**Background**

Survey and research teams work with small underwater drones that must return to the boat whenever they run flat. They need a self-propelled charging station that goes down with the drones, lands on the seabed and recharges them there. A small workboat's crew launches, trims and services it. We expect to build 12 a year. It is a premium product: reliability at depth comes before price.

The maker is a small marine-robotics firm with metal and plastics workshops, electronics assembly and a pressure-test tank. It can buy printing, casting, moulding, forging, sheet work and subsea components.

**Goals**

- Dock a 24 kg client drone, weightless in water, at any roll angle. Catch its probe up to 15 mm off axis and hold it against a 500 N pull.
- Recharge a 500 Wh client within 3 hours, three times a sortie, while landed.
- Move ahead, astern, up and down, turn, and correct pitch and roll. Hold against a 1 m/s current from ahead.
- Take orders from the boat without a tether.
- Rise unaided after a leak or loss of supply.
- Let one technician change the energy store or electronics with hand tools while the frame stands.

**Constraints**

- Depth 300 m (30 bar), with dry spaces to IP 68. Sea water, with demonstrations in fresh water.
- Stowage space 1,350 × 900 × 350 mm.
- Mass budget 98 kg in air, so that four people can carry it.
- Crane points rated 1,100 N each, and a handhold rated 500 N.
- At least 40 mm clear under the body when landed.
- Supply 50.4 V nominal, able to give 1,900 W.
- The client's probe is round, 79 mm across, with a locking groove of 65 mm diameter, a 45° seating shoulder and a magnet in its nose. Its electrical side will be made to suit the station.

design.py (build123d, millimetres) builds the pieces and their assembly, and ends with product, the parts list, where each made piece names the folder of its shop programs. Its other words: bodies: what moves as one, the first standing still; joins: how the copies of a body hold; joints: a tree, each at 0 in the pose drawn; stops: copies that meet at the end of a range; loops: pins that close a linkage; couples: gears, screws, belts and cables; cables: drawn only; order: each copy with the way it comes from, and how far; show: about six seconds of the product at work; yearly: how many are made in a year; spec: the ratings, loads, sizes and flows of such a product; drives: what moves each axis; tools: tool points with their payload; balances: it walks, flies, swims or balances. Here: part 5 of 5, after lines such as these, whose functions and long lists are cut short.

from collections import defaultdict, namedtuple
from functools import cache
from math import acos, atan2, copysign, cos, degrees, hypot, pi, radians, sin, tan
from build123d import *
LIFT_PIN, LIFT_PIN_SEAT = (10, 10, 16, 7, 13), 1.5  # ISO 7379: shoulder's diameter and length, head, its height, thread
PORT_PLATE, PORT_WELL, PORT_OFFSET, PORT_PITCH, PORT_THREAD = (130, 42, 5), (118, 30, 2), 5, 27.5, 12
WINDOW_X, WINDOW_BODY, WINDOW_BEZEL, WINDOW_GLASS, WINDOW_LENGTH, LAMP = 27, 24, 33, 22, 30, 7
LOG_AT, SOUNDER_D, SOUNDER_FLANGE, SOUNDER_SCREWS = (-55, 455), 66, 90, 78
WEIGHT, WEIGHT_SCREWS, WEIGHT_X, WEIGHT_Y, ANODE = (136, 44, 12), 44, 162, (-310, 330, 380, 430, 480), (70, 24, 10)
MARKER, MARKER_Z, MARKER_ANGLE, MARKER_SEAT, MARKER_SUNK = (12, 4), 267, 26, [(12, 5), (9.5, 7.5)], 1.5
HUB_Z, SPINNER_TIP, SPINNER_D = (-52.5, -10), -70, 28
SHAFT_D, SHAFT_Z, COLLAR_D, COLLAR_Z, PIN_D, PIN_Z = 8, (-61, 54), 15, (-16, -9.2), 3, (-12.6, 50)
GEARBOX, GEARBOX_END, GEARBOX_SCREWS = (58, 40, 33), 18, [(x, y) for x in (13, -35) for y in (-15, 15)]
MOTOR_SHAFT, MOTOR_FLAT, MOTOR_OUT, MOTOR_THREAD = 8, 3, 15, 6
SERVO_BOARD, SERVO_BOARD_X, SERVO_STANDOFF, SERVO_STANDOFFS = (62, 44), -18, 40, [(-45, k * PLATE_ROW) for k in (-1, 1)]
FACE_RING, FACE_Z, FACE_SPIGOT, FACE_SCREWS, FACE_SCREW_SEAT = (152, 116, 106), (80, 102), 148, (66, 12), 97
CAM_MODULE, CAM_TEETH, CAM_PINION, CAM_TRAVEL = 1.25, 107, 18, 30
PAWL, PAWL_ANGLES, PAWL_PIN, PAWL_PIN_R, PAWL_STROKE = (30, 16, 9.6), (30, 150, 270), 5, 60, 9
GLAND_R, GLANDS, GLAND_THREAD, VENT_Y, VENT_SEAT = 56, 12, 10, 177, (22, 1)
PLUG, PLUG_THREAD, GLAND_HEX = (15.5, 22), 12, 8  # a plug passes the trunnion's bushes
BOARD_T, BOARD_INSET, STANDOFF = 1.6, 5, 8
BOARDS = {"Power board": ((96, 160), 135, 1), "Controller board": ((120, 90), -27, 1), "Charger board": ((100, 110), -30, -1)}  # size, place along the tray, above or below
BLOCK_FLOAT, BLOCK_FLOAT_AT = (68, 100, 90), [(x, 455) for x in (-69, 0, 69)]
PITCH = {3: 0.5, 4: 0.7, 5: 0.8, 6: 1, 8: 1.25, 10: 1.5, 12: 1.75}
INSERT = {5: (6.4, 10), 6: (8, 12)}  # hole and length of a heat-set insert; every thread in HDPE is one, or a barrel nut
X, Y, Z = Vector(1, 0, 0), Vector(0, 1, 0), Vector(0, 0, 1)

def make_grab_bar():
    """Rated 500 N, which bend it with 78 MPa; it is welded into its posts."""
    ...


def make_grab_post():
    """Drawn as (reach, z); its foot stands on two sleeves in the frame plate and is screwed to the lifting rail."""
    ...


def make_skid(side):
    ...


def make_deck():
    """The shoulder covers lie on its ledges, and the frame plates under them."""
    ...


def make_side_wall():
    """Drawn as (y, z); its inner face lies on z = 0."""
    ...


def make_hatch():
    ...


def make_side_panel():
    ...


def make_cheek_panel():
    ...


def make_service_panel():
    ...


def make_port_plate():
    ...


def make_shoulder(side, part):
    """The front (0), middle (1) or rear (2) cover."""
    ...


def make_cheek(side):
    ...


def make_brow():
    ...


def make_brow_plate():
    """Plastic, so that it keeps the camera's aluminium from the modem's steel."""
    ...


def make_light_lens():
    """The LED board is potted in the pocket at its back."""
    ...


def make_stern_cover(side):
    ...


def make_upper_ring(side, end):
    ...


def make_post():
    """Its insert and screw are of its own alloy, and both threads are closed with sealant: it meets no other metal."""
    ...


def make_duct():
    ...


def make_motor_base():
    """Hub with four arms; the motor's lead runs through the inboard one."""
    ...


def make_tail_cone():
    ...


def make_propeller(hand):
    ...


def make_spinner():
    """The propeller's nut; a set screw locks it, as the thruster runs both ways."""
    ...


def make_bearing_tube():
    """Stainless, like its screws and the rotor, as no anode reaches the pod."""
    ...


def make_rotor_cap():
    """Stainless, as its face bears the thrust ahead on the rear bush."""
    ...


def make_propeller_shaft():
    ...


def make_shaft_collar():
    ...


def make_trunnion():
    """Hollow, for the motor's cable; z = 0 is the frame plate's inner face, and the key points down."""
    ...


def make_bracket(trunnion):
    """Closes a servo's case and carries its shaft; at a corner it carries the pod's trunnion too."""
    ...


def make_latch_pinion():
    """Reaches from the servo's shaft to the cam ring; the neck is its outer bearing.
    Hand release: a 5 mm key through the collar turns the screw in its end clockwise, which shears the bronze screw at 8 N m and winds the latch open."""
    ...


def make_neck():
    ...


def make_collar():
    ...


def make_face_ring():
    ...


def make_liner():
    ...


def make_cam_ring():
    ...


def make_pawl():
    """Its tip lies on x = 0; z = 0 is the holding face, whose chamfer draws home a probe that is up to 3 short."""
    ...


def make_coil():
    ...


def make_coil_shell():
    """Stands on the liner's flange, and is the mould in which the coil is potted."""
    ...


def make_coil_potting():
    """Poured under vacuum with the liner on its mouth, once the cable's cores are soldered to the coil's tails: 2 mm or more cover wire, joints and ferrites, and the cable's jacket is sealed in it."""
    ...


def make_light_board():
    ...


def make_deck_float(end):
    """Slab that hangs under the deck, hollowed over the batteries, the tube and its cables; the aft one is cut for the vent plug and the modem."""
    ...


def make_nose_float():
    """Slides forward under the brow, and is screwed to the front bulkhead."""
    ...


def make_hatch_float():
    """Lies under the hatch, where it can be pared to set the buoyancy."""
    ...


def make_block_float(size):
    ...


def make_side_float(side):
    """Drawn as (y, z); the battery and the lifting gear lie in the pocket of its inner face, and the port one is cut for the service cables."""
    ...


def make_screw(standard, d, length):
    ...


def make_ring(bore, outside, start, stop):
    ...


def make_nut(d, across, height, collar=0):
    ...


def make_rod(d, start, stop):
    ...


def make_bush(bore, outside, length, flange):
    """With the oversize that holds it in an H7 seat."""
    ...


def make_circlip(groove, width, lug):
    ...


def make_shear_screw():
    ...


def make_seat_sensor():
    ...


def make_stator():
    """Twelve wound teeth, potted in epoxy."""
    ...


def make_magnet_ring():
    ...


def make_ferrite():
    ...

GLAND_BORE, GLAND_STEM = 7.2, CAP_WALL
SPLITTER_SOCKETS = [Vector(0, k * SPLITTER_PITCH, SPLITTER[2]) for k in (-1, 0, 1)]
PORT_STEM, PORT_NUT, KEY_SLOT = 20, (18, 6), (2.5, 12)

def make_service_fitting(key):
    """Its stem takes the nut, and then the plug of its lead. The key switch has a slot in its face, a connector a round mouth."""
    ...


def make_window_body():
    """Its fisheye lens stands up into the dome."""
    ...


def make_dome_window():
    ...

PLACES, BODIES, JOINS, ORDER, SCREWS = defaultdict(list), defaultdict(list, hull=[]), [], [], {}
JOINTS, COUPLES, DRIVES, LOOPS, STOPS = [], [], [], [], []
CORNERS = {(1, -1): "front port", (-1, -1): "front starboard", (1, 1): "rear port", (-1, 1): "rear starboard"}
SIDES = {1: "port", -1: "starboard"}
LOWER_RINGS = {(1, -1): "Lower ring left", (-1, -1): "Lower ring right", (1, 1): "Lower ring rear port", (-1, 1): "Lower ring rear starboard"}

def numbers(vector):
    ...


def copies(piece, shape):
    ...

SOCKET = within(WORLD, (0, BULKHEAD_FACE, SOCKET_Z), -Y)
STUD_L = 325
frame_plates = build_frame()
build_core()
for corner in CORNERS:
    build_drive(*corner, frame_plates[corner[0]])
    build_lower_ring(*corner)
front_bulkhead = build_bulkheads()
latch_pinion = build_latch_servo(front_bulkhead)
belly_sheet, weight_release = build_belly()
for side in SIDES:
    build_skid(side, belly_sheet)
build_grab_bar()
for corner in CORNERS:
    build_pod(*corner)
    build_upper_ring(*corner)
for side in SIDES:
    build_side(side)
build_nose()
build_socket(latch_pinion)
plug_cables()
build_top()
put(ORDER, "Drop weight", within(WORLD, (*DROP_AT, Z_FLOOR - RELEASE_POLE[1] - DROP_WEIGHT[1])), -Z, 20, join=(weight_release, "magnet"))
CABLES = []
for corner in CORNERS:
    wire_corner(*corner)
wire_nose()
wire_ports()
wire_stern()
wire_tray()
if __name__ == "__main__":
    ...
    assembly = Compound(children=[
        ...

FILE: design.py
        *copies("Skid port", make_skid(1)),  # Skid port
        *copies("Skid starboard", make_skid(-1)),  # Skid starboard
        *copies("Propeller shaft", make_propeller_shaft()),  # Propeller shaft
        *copies("Rotor cap", make_rotor_cap()),  # Rotor cap
        *copies("Cap pin", make_ring(1.8, PIN_D, 0, 16)),  # Cap pin
        *copies("Magnet ring", make_magnet_ring()),  # Magnet ring
        *copies("Motor base", make_motor_base()),  # Motor base
        *copies("Bearing tube", make_bearing_tube()),  # Bearing tube
        *copies("Stator", make_stator()),  # Stator
        *copies("Thruster bush", make_bush(8, 10, 10, 15)),  # Thruster bush
        *copies("Shaft collar", make_shaft_collar()),  # Shaft collar
        *copies("Drive pin", make_rod(PIN_D, 0, 24)),  # Drive pin
        *copies("Propeller port", make_propeller(1)),  # Propeller port
        *copies("Spinner", make_spinner()),  # Spinner
        *copies("Tail cone", make_tail_cone()),  # Tail cone
        *copies("Duct", make_duct()),  # Duct
        *copies("Trunnion", make_trunnion()),  # Trunnion
        *copies("Cable sleeve", make_ring(6, 8, 0, 75)),  # Cable sleeve
        *copies("Trunnion circlip", make_circlip(15.2, 2.2, 3.7)),  # Trunnion circlip
        *copies("Upper ring front port", make_upper_ring(1, -1)),  # Upper ring front port
        *copies("Insert M5", make_ring(5, INSERT[5][0], -INSERT[5][1], 0)),  # Insert M5
        *copies("Cage post", make_post()),  # Cage post
        *copies("Post insert", make_ring(5, INSERT[5][0], -INSERT[5][1], 0)),  # Post insert
        *copies("Post screw", make_screw("ISO4762", 5, 25)),  # Post screw
        *copies("Reflector", make_rod(MARKER[0], 0, MARKER[1])),  # Reflector
        *copies("Propeller starboard", make_propeller(-1)),  # Propeller starboard
        *copies("Upper ring front starboard", make_upper_ring(-1, -1)),  # Upper ring front starboard
        *copies("Upper ring rear port", make_upper_ring(1, 1)),  # Upper ring rear port
        *copies("Upper ring rear starboard", make_upper_ring(-1, 1)),  # Upper ring rear starboard
        *copies("Latch bracket", make_bracket(False)),  # Latch bracket
        *copies("Latch pinion", make_latch_pinion()),  # Latch pinion
        *copies("Shear screw", make_shear_screw()),  # Shear screw
        *copies("Side float port", make_side_float(1)),  # Side float port
        *copies("Large washer M6", make_ring(6.4, 18, 0, 1.6)),  # Large washer M6
        *copies("Side wall", make_side_wall()),  # Side wall
        *copies("Service panel", make_service_panel()),  # Service panel
        *copies("Port plate", make_port_plate()),  # Port plate
        *copies("Key switch", make_service_fitting(True)),  # Key switch
        *copies("Service connector", make_service_fitting(False)),  # Service connector
        *copies("Connector nut", make_nut(PORT_THREAD, *PORT_NUT)),  # Connector nut
        *copies("Side panel", make_side_panel()),  # Side panel
        *copies("Side float starboard", make_side_float(-1)),  # Side float starboard
        *copies("Brow", make_brow()),  # Brow
        *copies("Brow plate", make_brow_plate()),  # Brow plate
        *copies("Optical modem", make_window_body()),  # Optical modem
        *copies("Optical modem window", make_dome_window()),  # Optical modem window
        *copies("Camera", make_window_body()),  # Camera
        *copies("Camera window", make_dome_window()),  # Camera window
        *copies("Status lamp", make_rod(LAMP, 0, 8)),  # Status lamp
        *copies("Nose float", make_nose_float()),  # Nose float
        *copies("Light lens", make_light_lens()),  # Light lens
        *copies("Light board", make_light_board()),  # Light board
        *copies("Cheek port", make_cheek(1)),  # Cheek port
        *copies("Cheek panel", make_cheek_panel()),  # Cheek panel
        *copies("Cheek starboard", make_cheek(-1)),  # Cheek starboard
        *copies("Liner", make_liner()),  # Liner
        *copies("Coil", make_coil()),  # Coil
        *copies("Ferrite", make_ferrite()),  # Ferrite
        *copies("Coil shell", make_coil_shell()),  # Coil shell
        *copies("Coil potting", make_coil_potting()),  # Coil potting
        *copies("Seat sensor", make_seat_sensor()),  # Seat sensor
        *copies("Neck", make_neck()),  # Neck
        *copies("Cam ring", make_cam_ring()),  # Cam ring
        *copies("Pawl", make_pawl()),  # Pawl
        *copies("Cam pin", make_rod(PAWL_PIN, 0, 16)),  # Cam pin
        *copies("Collar", make_collar()),  # Collar
        *copies("Face ring", make_face_ring()),  # Face ring
        *copies("Deck", make_deck()),  # Deck
        *copies("Fore float", make_deck_float(-1)),  # Fore float
        *copies("Large washer M5", make_ring(5.3, 15, 0, 1)),  # Large washer M5
        *copies("Aft float", make_deck_float(1)),  # Aft float
        *copies("Block float", make_block_float(BLOCK_FLOAT)),  # Block float
        *copies("Front shoulder port", make_shoulder(1, 0)),  # Front shoulder port
        *copies("Middle shoulder port", make_shoulder(1, 1)),  # Middle shoulder port
        *copies("Rear shoulder port", make_shoulder(1, 2)),  # Rear shoulder port
        *copies("Stern cover port", make_stern_cover(1)),  # Stern cover port
        *copies("Front shoulder starboard", make_shoulder(-1, 0)),  # Front shoulder starboard
        *copies("Grab bar", make_grab_bar()),  # Grab bar
        *copies("Grab post", make_grab_post()),  # Grab post
        *copies("Middle shoulder starboard", make_shoulder(-1, 1)),  # Middle shoulder starboard
        *copies("Rear shoulder starboard", make_shoulder(-1, 2)),  # Rear shoulder starboard
        *copies("Stern cover starboard", make_stern_cover(-1)),  # Stern cover starboard
        *copies("Hatch float", make_hatch_float()),  # Hatch float
        *copies("Hatch", make_hatch()),  # Hatch
        *copies("Countersunk screw M4x10", make_screw("ISO10642", 4, 10)),  # Countersunk screw M4x10
        *copies("Countersunk screw M5x14", make_screw("ISO10642", 5, 14)),  # Countersunk screw M5x14
        *copies("Countersunk screw M5x25", make_screw("ISO10642", 5, 25)),  # Countersunk screw M5x25
        *copies("Countersunk screw M5x30", make_screw("ISO10642", 5, 30)),  # Countersunk screw M5x30
        *copies("Countersunk screw M5x40", make_screw("ISO10642", 5, 40)),  # Countersunk screw M5x40
        *copies("Countersunk screw M6x45", make_screw("ISO10642", 6, 45)),  # Countersunk screw M6x45
        *copies("Set screw M4x5", make_screw("ISO4026", 4, 5)),  # Set screw M4x5
        *copies("Set screw M4x10", make_screw("ISO4026", 4, 10)),  # Set screw M4x10
        *copies("Cap screw M3x6", make_screw("ISO4762", 3, 6)),  # Cap screw M3x6
        *copies("Cap screw M3x8", make_screw("ISO4762", 3, 8)),  # Cap screw M3x8
        *copies("Cap screw M3x12", make_screw("ISO4762", 3, 12)),  # Cap screw M3x12
        *copies("Cap screw M3x20", make_screw("ISO4762", 3, 20)),  # Cap screw M3x20
        *copies("Cap screw M4x8", make_screw("ISO4762", 4, 8)),  # Cap screw M4x8
        *copies("Cap screw M4x10", make_screw("ISO4762", 4, 10)),  # Cap screw M4x10
        *copies("Cap screw M4x12", make_screw("ISO4762", 4, 12)),  # Cap screw M4x12
        *copies("Cap screw M4x16", make_screw("ISO4762", 4, 16)),  # Cap screw M4x16
        *copies("Cap screw M4x25", make_screw("ISO4762", 4, 25)),  # Cap screw M4x25
        *copies("Cap screw M5x50", make_screw("ISO4762", 5, 50)),  # Cap screw M5x50
        *copies("Cap screw M6x10", make_screw("ISO4762", 6, 10)),  # Cap screw M6x10
        *copies("Cap screw M6x20", make_screw("ISO4762", 6, 20)),  # Cap screw M6x20
        *copies("Cap screw M6x25", make_screw("ISO4762", 6, 25)),  # Cap screw M6x25
        *copies("Cap screw M6x35", make_screw("ISO4762", 6, 35)),  # Cap screw M6x35
        *copies("Cap screw M6x40", make_screw("ISO4762", 6, 40)),  # Cap screw M6x40
        *copies("Cap screw M6x60", make_screw("ISO4762", 6, 60)),  # Cap screw M6x60
        *copies("Cap screw M6x65", make_screw("ISO4762", 6, 65)),  # Cap screw M6x65
        *copies("Cap screw M6x100", make_screw("ISO4762", 6, 100)),  # Cap screw M6x100
        *copies("Cap screw M6x150", make_screw("ISO4762", 6, 150)),  # Cap screw M6x150
        *copies("Cap screw M8x35", make_screw("ISO4762", 8, 35)),  # Cap screw M8x35
        *copies("Cap screw M8x45", make_screw("ISO4762", 8, 45)),  # Cap screw M8x45
        *copies("Cap screw M8x150", make_screw("ISO4762", 8, 150)),  # Cap screw M8x150
        *copies("Button screw M5x10", make_screw("ISO7380", 5, 10)),  # Button screw M5x10
        *copies("Button screw M5x12", make_screw("ISO7380", 5, 12)),  # Button screw M5x12
        *copies("Button screw M5x16", make_screw("ISO7380", 5, 16)),  # Button screw M5x16
        *copies("Button screw M5x20", make_screw("ISO7380", 5, 20)),  # Button screw M5x20
        *copies("Button screw M5x25", make_screw("ISO7380", 5, 25)),  # Button screw M5x25
        *copies("Button screw M5x30", make_screw("ISO7380", 5, 30)),  # Button screw M5x30
        *copies("Tapping screw 2.9x13", make_screw("TAPPING", 2.9, 13)),  # Tapping screw 2.9x13
        *copies("Tapping screw 3.5x13", make_screw("TAPPING", 3.5, 13)),  # Tapping screw 3.5x13
        *copies("Tapping screw 3.5x16", make_screw("TAPPING", 3.5, 16)),  # Tapping screw 3.5x16
        *copies("Tapping screw 4.8x32", make_screw("TAPPING", 4.8, 32)),  # Tapping screw 4.8x32
    ])


# ================================================================ product
SLATE, BLACK, DARK, STEEL = "#46505e", "#16181c plastic", "#2a2f37 paint", "stainless steel"
PLASTIC, PAINT = f"{SLATE} plastic", f"{SLATE} paint"
MADE = {
    ("HDPE", PLASTIC): ["Frame plate port", "Frame plate starboard", "Front bulkhead", "Stern bulkhead", "Lower saddle", "Upper saddle", "Rib", "Deck", "Side wall", "Skid port", "Skid starboard", "Hatch"],
    ("acetal (POM)", PLASTIC): ["Side panel", "Service panel", "Cheek panel", "Port plate", "Neck", "Collar"],
    ("acetal (POM)", "#383e47 plastic"): ["Face ring"],
    ("phenolic laminate", "#383e47 plastic"): ["Cam ring"],
    ("PVC", "#2a2f37 plastic"): ["Liner", "Coil shell"],
    ("PVC", PLASTIC): ["Brow plate"],
    ("PA12", PAINT): [*[f"{part} {name}" for part in ("Front shoulder", "Middle shoulder", "Rear shoulder", "Cheek", "Stern cover") for name in SIDES.values()], "Brow", "Strut", "Skid stay",
                      *LOWER_RINGS.values(), *[f"Upper ring {name}" for name in CORNERS.values()]],
    ("PA12", BLACK): ["Duct", "Motor base", "Tail cone", "Propeller port", "Propeller starboard"],
    ("aluminium 5052-H32", PAINT): ["Belly"],
    ("aluminium 5052-H32", "aluminium"): ["Tray"],
    ("aluminium 6063-T6", "aluminium"): ["Tray angle", "Heat rail"],
    ("aluminium 6061-T6", f"{SLATE} anodised aluminium"): ["Cage post"],
    ("aluminium 6061-T6", "black anodised aluminium"): ["Corner bracket", "Latch bracket", "Servo case", "Motor plate", "Tube", "End cap", "Lifting rail port", "Lifting rail starboard"],
    ("stainless steel 316", STEEL): ["Trim weight", "Lifting block front", "Lifting block rear", "Lifting eye", "Grab bar", "Grab post", "Bearing tube", "Propeller shaft", "Shaft collar", "Rotor cap", "Spinner",
                                     "Trunnion", "Servo shaft", "Tilt pinion", "Latch pinion", "Pawl"],
    ("mild steel S235", "zinc steel"): ["Drop weight"],
    ("phosphor bronze", "bronze"): ["Tilt wheel"],
    ("copper", "copper"): ["Coil"],
    ("acrylic", "clear"): ["Light lens"],
    ("foam", "#2a2f37 plastic"): [*[f"{name} float" for name in ("Fore", "Aft", "Nose", "Bow", "Floor", "Hatch", "Cusp", "Keel", "Keel end", "Block", "Chin", "Throat", "Corner", "Flank", "Quarter", "Bilge", "Stern")],
                                  "Side float port", "Side float starboard"],
    ("FR4", "green plastic"): [*BOARDS, "Servo board"],
    ("FR4", "white plastic"): ["Light board"]}


def thread(male, d, start, stop, pitch=None):
    return {"male": male, "d": d, "pitch": pitch or PITCH[d], "from": numbers(start), "to": numbers(stop)}


def bought(name, material, finish, grams=None, threads=None):
    return {"bought": name, "material": material, "finish": finish, **({"grams": grams} if grams else {}), **({"threads": threads} if threads else {})}


GLAND_MALE = [thread(True, GLAND_THREAD, (0, 0, 0), -Z * GLAND_STEM)]
PORT_MALE = [thread(True, PORT_THREAD, (0, 0, 0), -Z * PORT_STEM, 1)]
PLUG_FEMALE = [thread(False, PLUG_THREAD, (0, 0, 0), Z * 8.5, 1)]
WINDOW_MALE = [thread(True, WINDOW_BODY, (0, 0, 0), -Z * 8, 1.5)]
SOUNDER_THREADS = [thread(False, 5, (0, k * SOUNDER_SCREWS / 2, 0), (0, k * SOUNDER_SCREWS / 2, 10)) for k in (-1, 1)]
BELLY_THREADS = [thread(False, 5, X * k * WEIGHT_SCREWS / 2, X * k * WEIGHT_SCREWS / 2 + Z * 10) for k in (-1, 1)]
GEAR_MOTOR = "self-locking worm gear motor 24 V 0.9 A, 10 rpm, 3.5 N m, 58 x 40 x 33, double shaft 8"
MOTOR = "potted frameless outrunner motor 4022, 14 poles, 48 V, Kv 75, 9 A, 11 A for ten seconds"
CAMERA = "subsea IP camera 12 V 2 W, 180 degree fisheye under a dome, M24 x 1.5, 300 m"
MODEM = "subsea optical modem 12 V 3 W, 180 degree beam under a dome, M24 x 1.5, 300 m"
BEARING_PLASTIC = "PPS with solid lubricant, for use under water"
PIECES = {name: {"folder": name.lower().replace(" ", "_"), "material": material, "finish": finish} for (material, finish), names in MADE.items() for name in names}
PIECES["Propeller shaft"]["threads"] = [thread(True, 6, Z * SHAFT_Z[0], Z * (HUB_Z[0] + 1))]
PIECES["Spinner"]["threads"] = [thread(False, 6, Z * HUB_Z[0], Z * (HUB_Z[0] - 10.5))]
PIECES |= {name: {"bought": f"{standard} {'' if standard == 'TAPPING' else 'M'}{d}x{length}", "finish": STEEL} for name, (standard, d, length) in SCREWS.items()}
PIECES |= {name: {"bought": standard, "finish": STEEL} for name, standard in {
    "Lock nut M6": "ISO7040 M6", "Lock nut M8": "ISO7040 M8", "Washer M6": "ISO7089 M6", "Washer M8": "ISO7089 M8", "Float stud": f"ROD M6x{STUD_L}",
    "Stop pin": "ISO2338 4x12", "Drive pin": "ISO2338 3x24", "Cam pin": "ISO2338 5x16"}.items()}
PIECES |= {
    "Encoder magnet": {"bought": "MAGNET 6x2.5", "finish": STEEL},  # magnetised across its diameter
    **{f"Insert M{d}": bought(f"knurled heat-set insert M{d} x {length}, stainless, {hole + 0.7:g} over the knurl, for a hole of {hole}", "stainless steel 316", STEEL, threads=[thread(False, d, (0, 0, 0), -Z * length)])
       for d, (hole, length) in INSERT.items()},
    "Locating sleeve": bought("knurled spacer sleeve 8 x 6.2, 20 long, stainless", "stainless steel 316", STEEL),
    "Spacer sleeve": bought("knurled spacer sleeve 8 x 6.2, 15 long, stainless", "stainless steel 316", STEEL),

    "Post insert": bought("knurled heat-set insert M5 x 10, aluminium, 7.1 over the knurl, for a hole of 6.4", "aluminium 6061-T6", "aluminium", threads=[thread(False, 5, (0, 0, 0), -Z * INSERT[5][1])]),
    "Post screw": bought("hexagon socket cap screw M5 x 25, anodised aluminium", "aluminium 6061-T6", "black anodised aluminium", threads=[thread(True, 5, (0, 0, 0), -Z * 25)]),
    "Coil potting": bought("two-part marine potting epoxy, 1 W/mK", "epoxy", BLACK, 80),
    "Compression limiter": bought("knurled compression limiter for M6, 8 x 6.2, 6.8 long, stainless", "stainless steel 316", STEEL),
    "Lifting pin": bought("shoulder screw ISO 7379 10 x 10, M8, stainless A4", "stainless steel 316", STEEL, threads=[thread(True, 8, (0, 0, 0), -Z * LIFT_PIN[4])]),
    "Shear screw": bought("set screw with dog point ISO 4028 M4 x 8, bronze", "phosphor bronze", "bronze", threads=[thread(True, 4, (0, 0, 0), -Z * 5)]),
    "Cap pin": bought("slotted spring pin ISO 8752 3 x 16, stainless", "stainless spring steel 301", STEEL),
    "Shim": bought("shim ring DIN 988 11 x 17 x 0.15", "stainless steel 316", STEEL),
    "Heat gasket": bought("self-adhesive thermal gap strip, graphite over foam, 1 W/mK, 15 x 2.5 x 420", "foam", "#303030 plastic"),
    "Leak probe": bought("self-adhesive sponge leak probe 3.3 V, 20 x 6 x 3", "PA6", "white plastic", 1),
    "Cap O-ring": {"bought": "ORING 146x3.53", "material": "rubber NBR"},
    "Case O-ring": bought("O-ring 112 x 2, NBR 70", "rubber NBR", "black rubber"),
    "Rotary seal": bought("X-ring shaft seal 12.37 x 2.62, size 112, NBR 80", "rubber NBR", "black rubber"),
    "Clamp band": bought("EPDM band 168 x 15 x 2", "rubber EPDM", "black rubber"),
    "Barrel nut M6": bought("cross dowel barrel nut M6, 10 x 15, slotted, stainless", "stainless steel 316", STEEL, threads=[thread(False, 6, -X * 5, X * 5)]),
    "Barrel nut M8": bought("cross dowel barrel nut M8, 12 x 15, slotted, stainless", "stainless steel 316", STEEL, threads=[thread(False, 8, -X * 6, X * 6)]),
    "Large washer M5": bought("large or penny washer ISO7093 M5, 15 x 1", "stainless steel 316", STEEL),
    "Large washer M6": bought("large or penny washer ISO7093 M6, 18 x 1.6", "stainless steel 316", STEEL),
    "Key": bought("parallel key DIN6885 A 4 x 4 x 8", "stainless steel 316", STEEL),
    "Pinion circlip": bought("shaft circlip DIN 471 11 x 1, groove 10.5 x 1.1", "stainless spring steel 301", STEEL),
    "Trunnion circlip": bought("shaft circlip DIN 471 16 x 1, groove 15.2 x 1.1", "stainless spring steel 301", STEEL),
    "Servo bush": bought("flanged plain bush 12 x 14 x 9, flange 20, plastic", BEARING_PLASTIC, "grey plastic"),
    "Trunnion bush": bought("flanged plain bush 16 x 18 x 12, flange 24, plastic", BEARING_PLASTIC, "grey plastic"),
    "Thruster bush": bought("flanged plain bush 8 x 10 x 10, flange 15, plastic", BEARING_PLASTIC, "grey plastic"),
    "Cable sleeve": bought("PVC tube 8 x 6, 75 long, as a cable bush", "PVC", "white plastic"),
    **{name: bought(f"brass spacer pillar M3, male and female, {length} long", "brass C360", "brass", threads=[thread(True, 3, (0, 0, 0), -Z * 6), thread(False, 3, Z * length, Z * (length - 6))])
       for name, length in (("Standoff", STANDOFF), ("Servo standoff", SERVO_STANDOFF))},
    "Gear motor": bought(GEAR_MOTOR, "zinc", "zinc steel", 390, [thread(False, 4, (x, y, 0), (x, y, -MOTOR_THREAD)) for x, y in GEARBOX_SCREWS]),
    "Gear motor shaft": bought(GEAR_MOTOR, "steel C45", "steel", 25),
    "Stator": bought(MOTOR, "epoxy-potted steel and copper", BLACK, 135),
    "Magnet ring": bought(MOTOR, "coated steel and magnets", "blackened steel", 85),
    "Ferrite": bought("ferrite arc segment N87, 45 x 5 x 40, 48 degrees", "ferrite", "#303030 plastic", 38),
    "Battery": bought("subsea lithium-ion battery 50.4 V 34 Ah with protection, thermistor, anode and 20 A output, 168 x 372, 300 m", "aluminium 6061-T6", "black anodised aluminium", 17000),
    "Penetrator": bought("cable penetrator M10 with O-ring, and a compression seal and grip for its cable of 3 to 7", "aluminium 6061-T6", "red anodised aluminium", 12, GLAND_MALE),
    "Bulkhead connector": bought("keyed subsea bulkhead connector M10 with O-ring and leads, 2 to 8 contacts, up to 25 A, 300 m", "aluminium 6061-T6", "red anodised aluminium", 14,
                                 [*GLAND_MALE, thread(True, PLUG_THREAD, Z * GLAND_HEX, Z * (GLAND_HEX + 8), 1)]),
    "Cable plug": bought("keyed subsea cable plug with locking sleeve M12 x 1, moulded on its cable, 300 m", "acetal (POM)", BLACK, 6, PLUG_FEMALE),
    "Thruster plug": bought("field-attachable keyed subsea plug M12 x 1, three screw contacts of 16 A, compression gland for a cable of 5, can be opened again, 300 m", "acetal (POM)", BLACK, 10, PLUG_FEMALE),
    "Light splitter": bought("potted three-way splitter 12 V 2 A, keyed sockets M12 x 1, with moulded lead, 300 m", "PVC", BLACK, 30, [thread(True, PLUG_THREAD, at, at + Z * 8, 1) for at in SPLITTER_SOCKETS]),
    "Connector nut": bought("thin panel nut M12 x 1, 18 across flats, stainless", "stainless steel 316", STEEL, threads=[thread(False, PORT_THREAD, (0, 0, 0), Z * PORT_NUT[1], 1)]),
    "Drawer plug": bought("blind-mate drawer connector, plug, 12 contacts of 15 A and 48 of 3 A, floats 2 mm", "PBT-GF30", BLACK, 60),
    "Drawer socket": bought("blind-mate drawer connector, socket, 12 contacts of 15 A and 48 of 3 A", "PBT-GF30", BLACK, 50),
    "Housing anode": bought("zinc button anode 24 x 8 with a steel core, for a screw M4", "zinc", "zinc", 23),
    "Seat sensor": bought("potted reed switch 3.3 V, 28 x 13, 300 m, closed by the probe's magnet within 2 mm of its seat", "PVC", BLACK, 10),
    "Compass": bought("potted three-axis compass 24 V 0.3 W, RS-485, 60 x 30 x 16, 300 m", "acetal (POM)", BLACK, 45, BELLY_THREADS),
    "Tuning choke": bought("potted litz-wound choke on a gapped ferrite core PQ32, 47 uH, 10 A rms at 35 kHz, Q 300", "ferrite", BLACK, 130),
    "Capacitor bank": bought("supercapacitor module 1 F 27 V with balancing, ten cells of 10 F", "PA6-GF30", BLACK, 65),
    "Depth sensor": bought("pressure and temperature sensor 30 bar 3.3 V, M10 with O-ring", "aluminium 6061-T6", "red anodised aluminium", 15, GLAND_MALE),
    "Vent plug": bought("pressure relief and vacuum test valve M10 with O-ring", "aluminium 6061-T6", "red anodised aluminium", 16, GLAND_MALE),
    "Blanking plug": bought("blanking plug M10 with O-ring", "aluminium 6061-T6", "black anodised aluminium", 11, GLAND_MALE),
    "Key switch": bought("subsea magnetic key switch 60 V 1 A, M12 x 1, with a keyed socket in its stem", "stainless steel 316", STEEL, 25, PORT_MALE),
    "Service connector": bought("wet-mate panel connector 300 V 10 A, M12 x 1, with a keyed socket in its stem", "stainless steel 316", STEEL, 25, PORT_MALE),
    "Camera": bought(CAMERA, "aluminium 6061-T6", DARK, 35, WINDOW_MALE),
    "Camera window": bought(CAMERA, "glass", "clear", 3),
    "Optical modem": bought(MODEM, "stainless steel 316", STEEL, 60, WINDOW_MALE),
    "Optical modem window": bought(MODEM, "glass", "clear", 3),
    "Status lamp": bought("potted LED indicator 12 V 0.2 W, 7 x 8", "acrylic", "white plastic", 1),
    "Reflector": bought("round prismatic reflector 12 x 4", "acrylic", "#c8d0d8 plastic", 0.5),
    "Doppler log": bought("Doppler velocity log 24 V 4 W, 66 x 50, 300 m", "aluminium 6061-T6", BLACK, 250, SOUNDER_THREADS),
    "Weight release": bought("drop-weight release 24 V 0.2 W, RS-485, with a 400 N switchable magnet, its own cell, watchdog, wet switch and 37.5 kHz pinger, 66 x 48, 300 m", "acetal (POM)", BLACK, 300, SOUNDER_THREADS),
    "Acoustic modem": bought("acoustic modem 24 V 6 W, 66 x 48, with a transducer of 24 x 16, 300 m", "acetal (POM)", DARK, 280),
    "Anode": bought("zinc anode 70 x 24 x 10, two M5 holes", "zinc", "zinc", 115, BELLY_THREADS),
    "Thruster controller": bought("sensorless brushless motor controller 75 V 20 A, CAN", "aluminium 6061-T6", "blue anodised aluminium", 55),
    "Shunt regulator": bought("shunt regulator 75 V for braking motors, set to 59.4 within 0.4, with its resistor of 10 ohm: 5.9 A for 2 s, 25 W on a plate", "aluminium 6061-T6", "black anodised aluminium", 45),
    "Contactor": bought("sealed DC contactor 100 A, coil 36 to 60 V 2 W", "PA6-GF30", BLACK, 190),
    "Mission computer": bought("embedded computer 5 V 12 W in a heat-spreading case", "aluminium 6061-T6", "black anodised aluminium", 140),
    "Ethernet switch": bought("five-port Ethernet switch 5 V 1 W", "aluminium 6061-T6", "black anodised aluminium", 30)}

TILTS = [f"{name} tilt" for name in CORNERS.values()]


def swim(turns, tilt):
    """Port and starboard propellers turn opposite ways."""
    return {**{f"{name} propeller": side * 360 * turns for (side, _), name in CORNERS.items()}, **dict.fromkeys(TILTS, tilt)}


product = {
    "name": "Underwater drone charging station",
    "yearly": 12,
    "pieces": PIECES,
    "bodies": dict(BODIES),
    "joins": JOINS,
    "joints": JOINTS,
    "couples": COUPLES,
    "loops": LOOPS,
    "stops": STOPS,
    "drives": DRIVES,
    # The socket has no arm: its load is a client drone of 24 kg, which weighs nothing in water and is never lifted by it
    "tools": [{"on": "Face ring-1", "at": numbers(SOCKET.from_local_coords(Z * FACE_Z[1])), "payload_kg": 24}],
    "balances": True,  # it swims; ashore it stands on its skids
    # Battery rail, 50.4 V (58.8 V full), 2 x 20 A: for each pack a 25 A fuse, a shunt and an ideal diode, so that neither feeds the other; then the contactor.
    #   The magnetic key, behind a 1 A fuse, precharges the bus through 10 ohm, and the contactor pulls in when less than 5 V is left across it; pulling it stops every drive.
    #   The charge port feeds the packs with 8 A through a fuse and diodes of their own, ahead of the contactor, so they charge with the key out.
    #   A shunt regulator on the bus takes what braking thrusters give back and holds it at 59.4 V, over a full pack and under the converters' 60.
    #   Four thruster controllers, 9 A each and 11 A at the peak, each behind a 12 A fuse on 13 A contacts and cores of 1.5 mm2, with their CAN pair in the
    #   supply cable; each drives its motor through a 5 mm cable in the trunnion. The controller reads both shunts and throttles the thrusters
    #   as either pack nears 20 A: with charger and 24 V rails at their 10 A they have 30 A on two packs and 10 on one.
    #   Charger board, 6 A behind an 8 A fuse: the 35 kHz bridge, which a shunt trips at 12 A, the tuning choke and the coil's 6.5 mm litz cable.
    #   It shuts the latch when the seat sensor finds a probe home, and drives the coil only while the probe is home and the latch shut.
    #   The latch servo has its own 24 V converter there. If the supply fails, the capacitor bank keeps the board's logic alive and opens the latch:
    #   from 23 to 15 V it gives 8 C, and the opening takes 3.6 C at the motor's full 0.9 A.
    # 24 V, 5 A, for what lies in the sea, from the power board: four tilt servos, 0.45 A each as they move and limited to 1 A; Doppler log, acoustic modem,
    #   compass and weight release, 0.45 A; a fuse for each on the controller board. Each servo's board carries its H-bridge and its angle encoder; one 5 mm cable
    #   brings supply and bus. The worms lock, so there are no brakes. On a leak, or when supply or bus fall silent under water, the release drops its weight and pings on its own cell.
    # 24 V, 2 A, for the logic, from a second converter on the power board: the two rails below, 1.1 A.
    # 12 V, 2 A, from the controller board: both lights and the status lamp on one fuse, through a potted splitter, camera and optical modem on another.
    # 5 V, 3 A, from the controller board: mission computer, Ethernet switch, and at 3.3 V the board itself with inertial unit, leak probe and depth sensor.
    "cables": CABLES,
    "order": ORDER,
    "show": [{"move": swim(2, 0), "seconds": 0.7, "steady": True}, {"move": swim(7, 72), "seconds": 2, "steady": True}, {"move": swim(12, 0), "seconds": 2, "steady": True},
             {"move": {"latch": CAM_TRAVEL}, "seconds": 3, "steady": True}, {"light": True, "seconds": 0.5}],
    # weighs 112.8 kg and displaces 111.3 litres: 1.2 kg of lift in the sea, 2.5 with the weight dropped, and 0.2 in fresh water with the trim weights off.
    "spec": {"grams": 98000, "volts": 50.4, "watts": 1900, "ip": 68,
             "loads": [{"on": "Pawl-1", "newtons": 170, "way": [0, -1, 0]}, *[{"on": f"Lifting eye-{k}", "newtons": 1100, "way": [0, 0, 1]} for k in (1, 2)],
                       {"on": "Grab bar-1", "newtons": 500, "way": [0, 0, 1]}]},
}
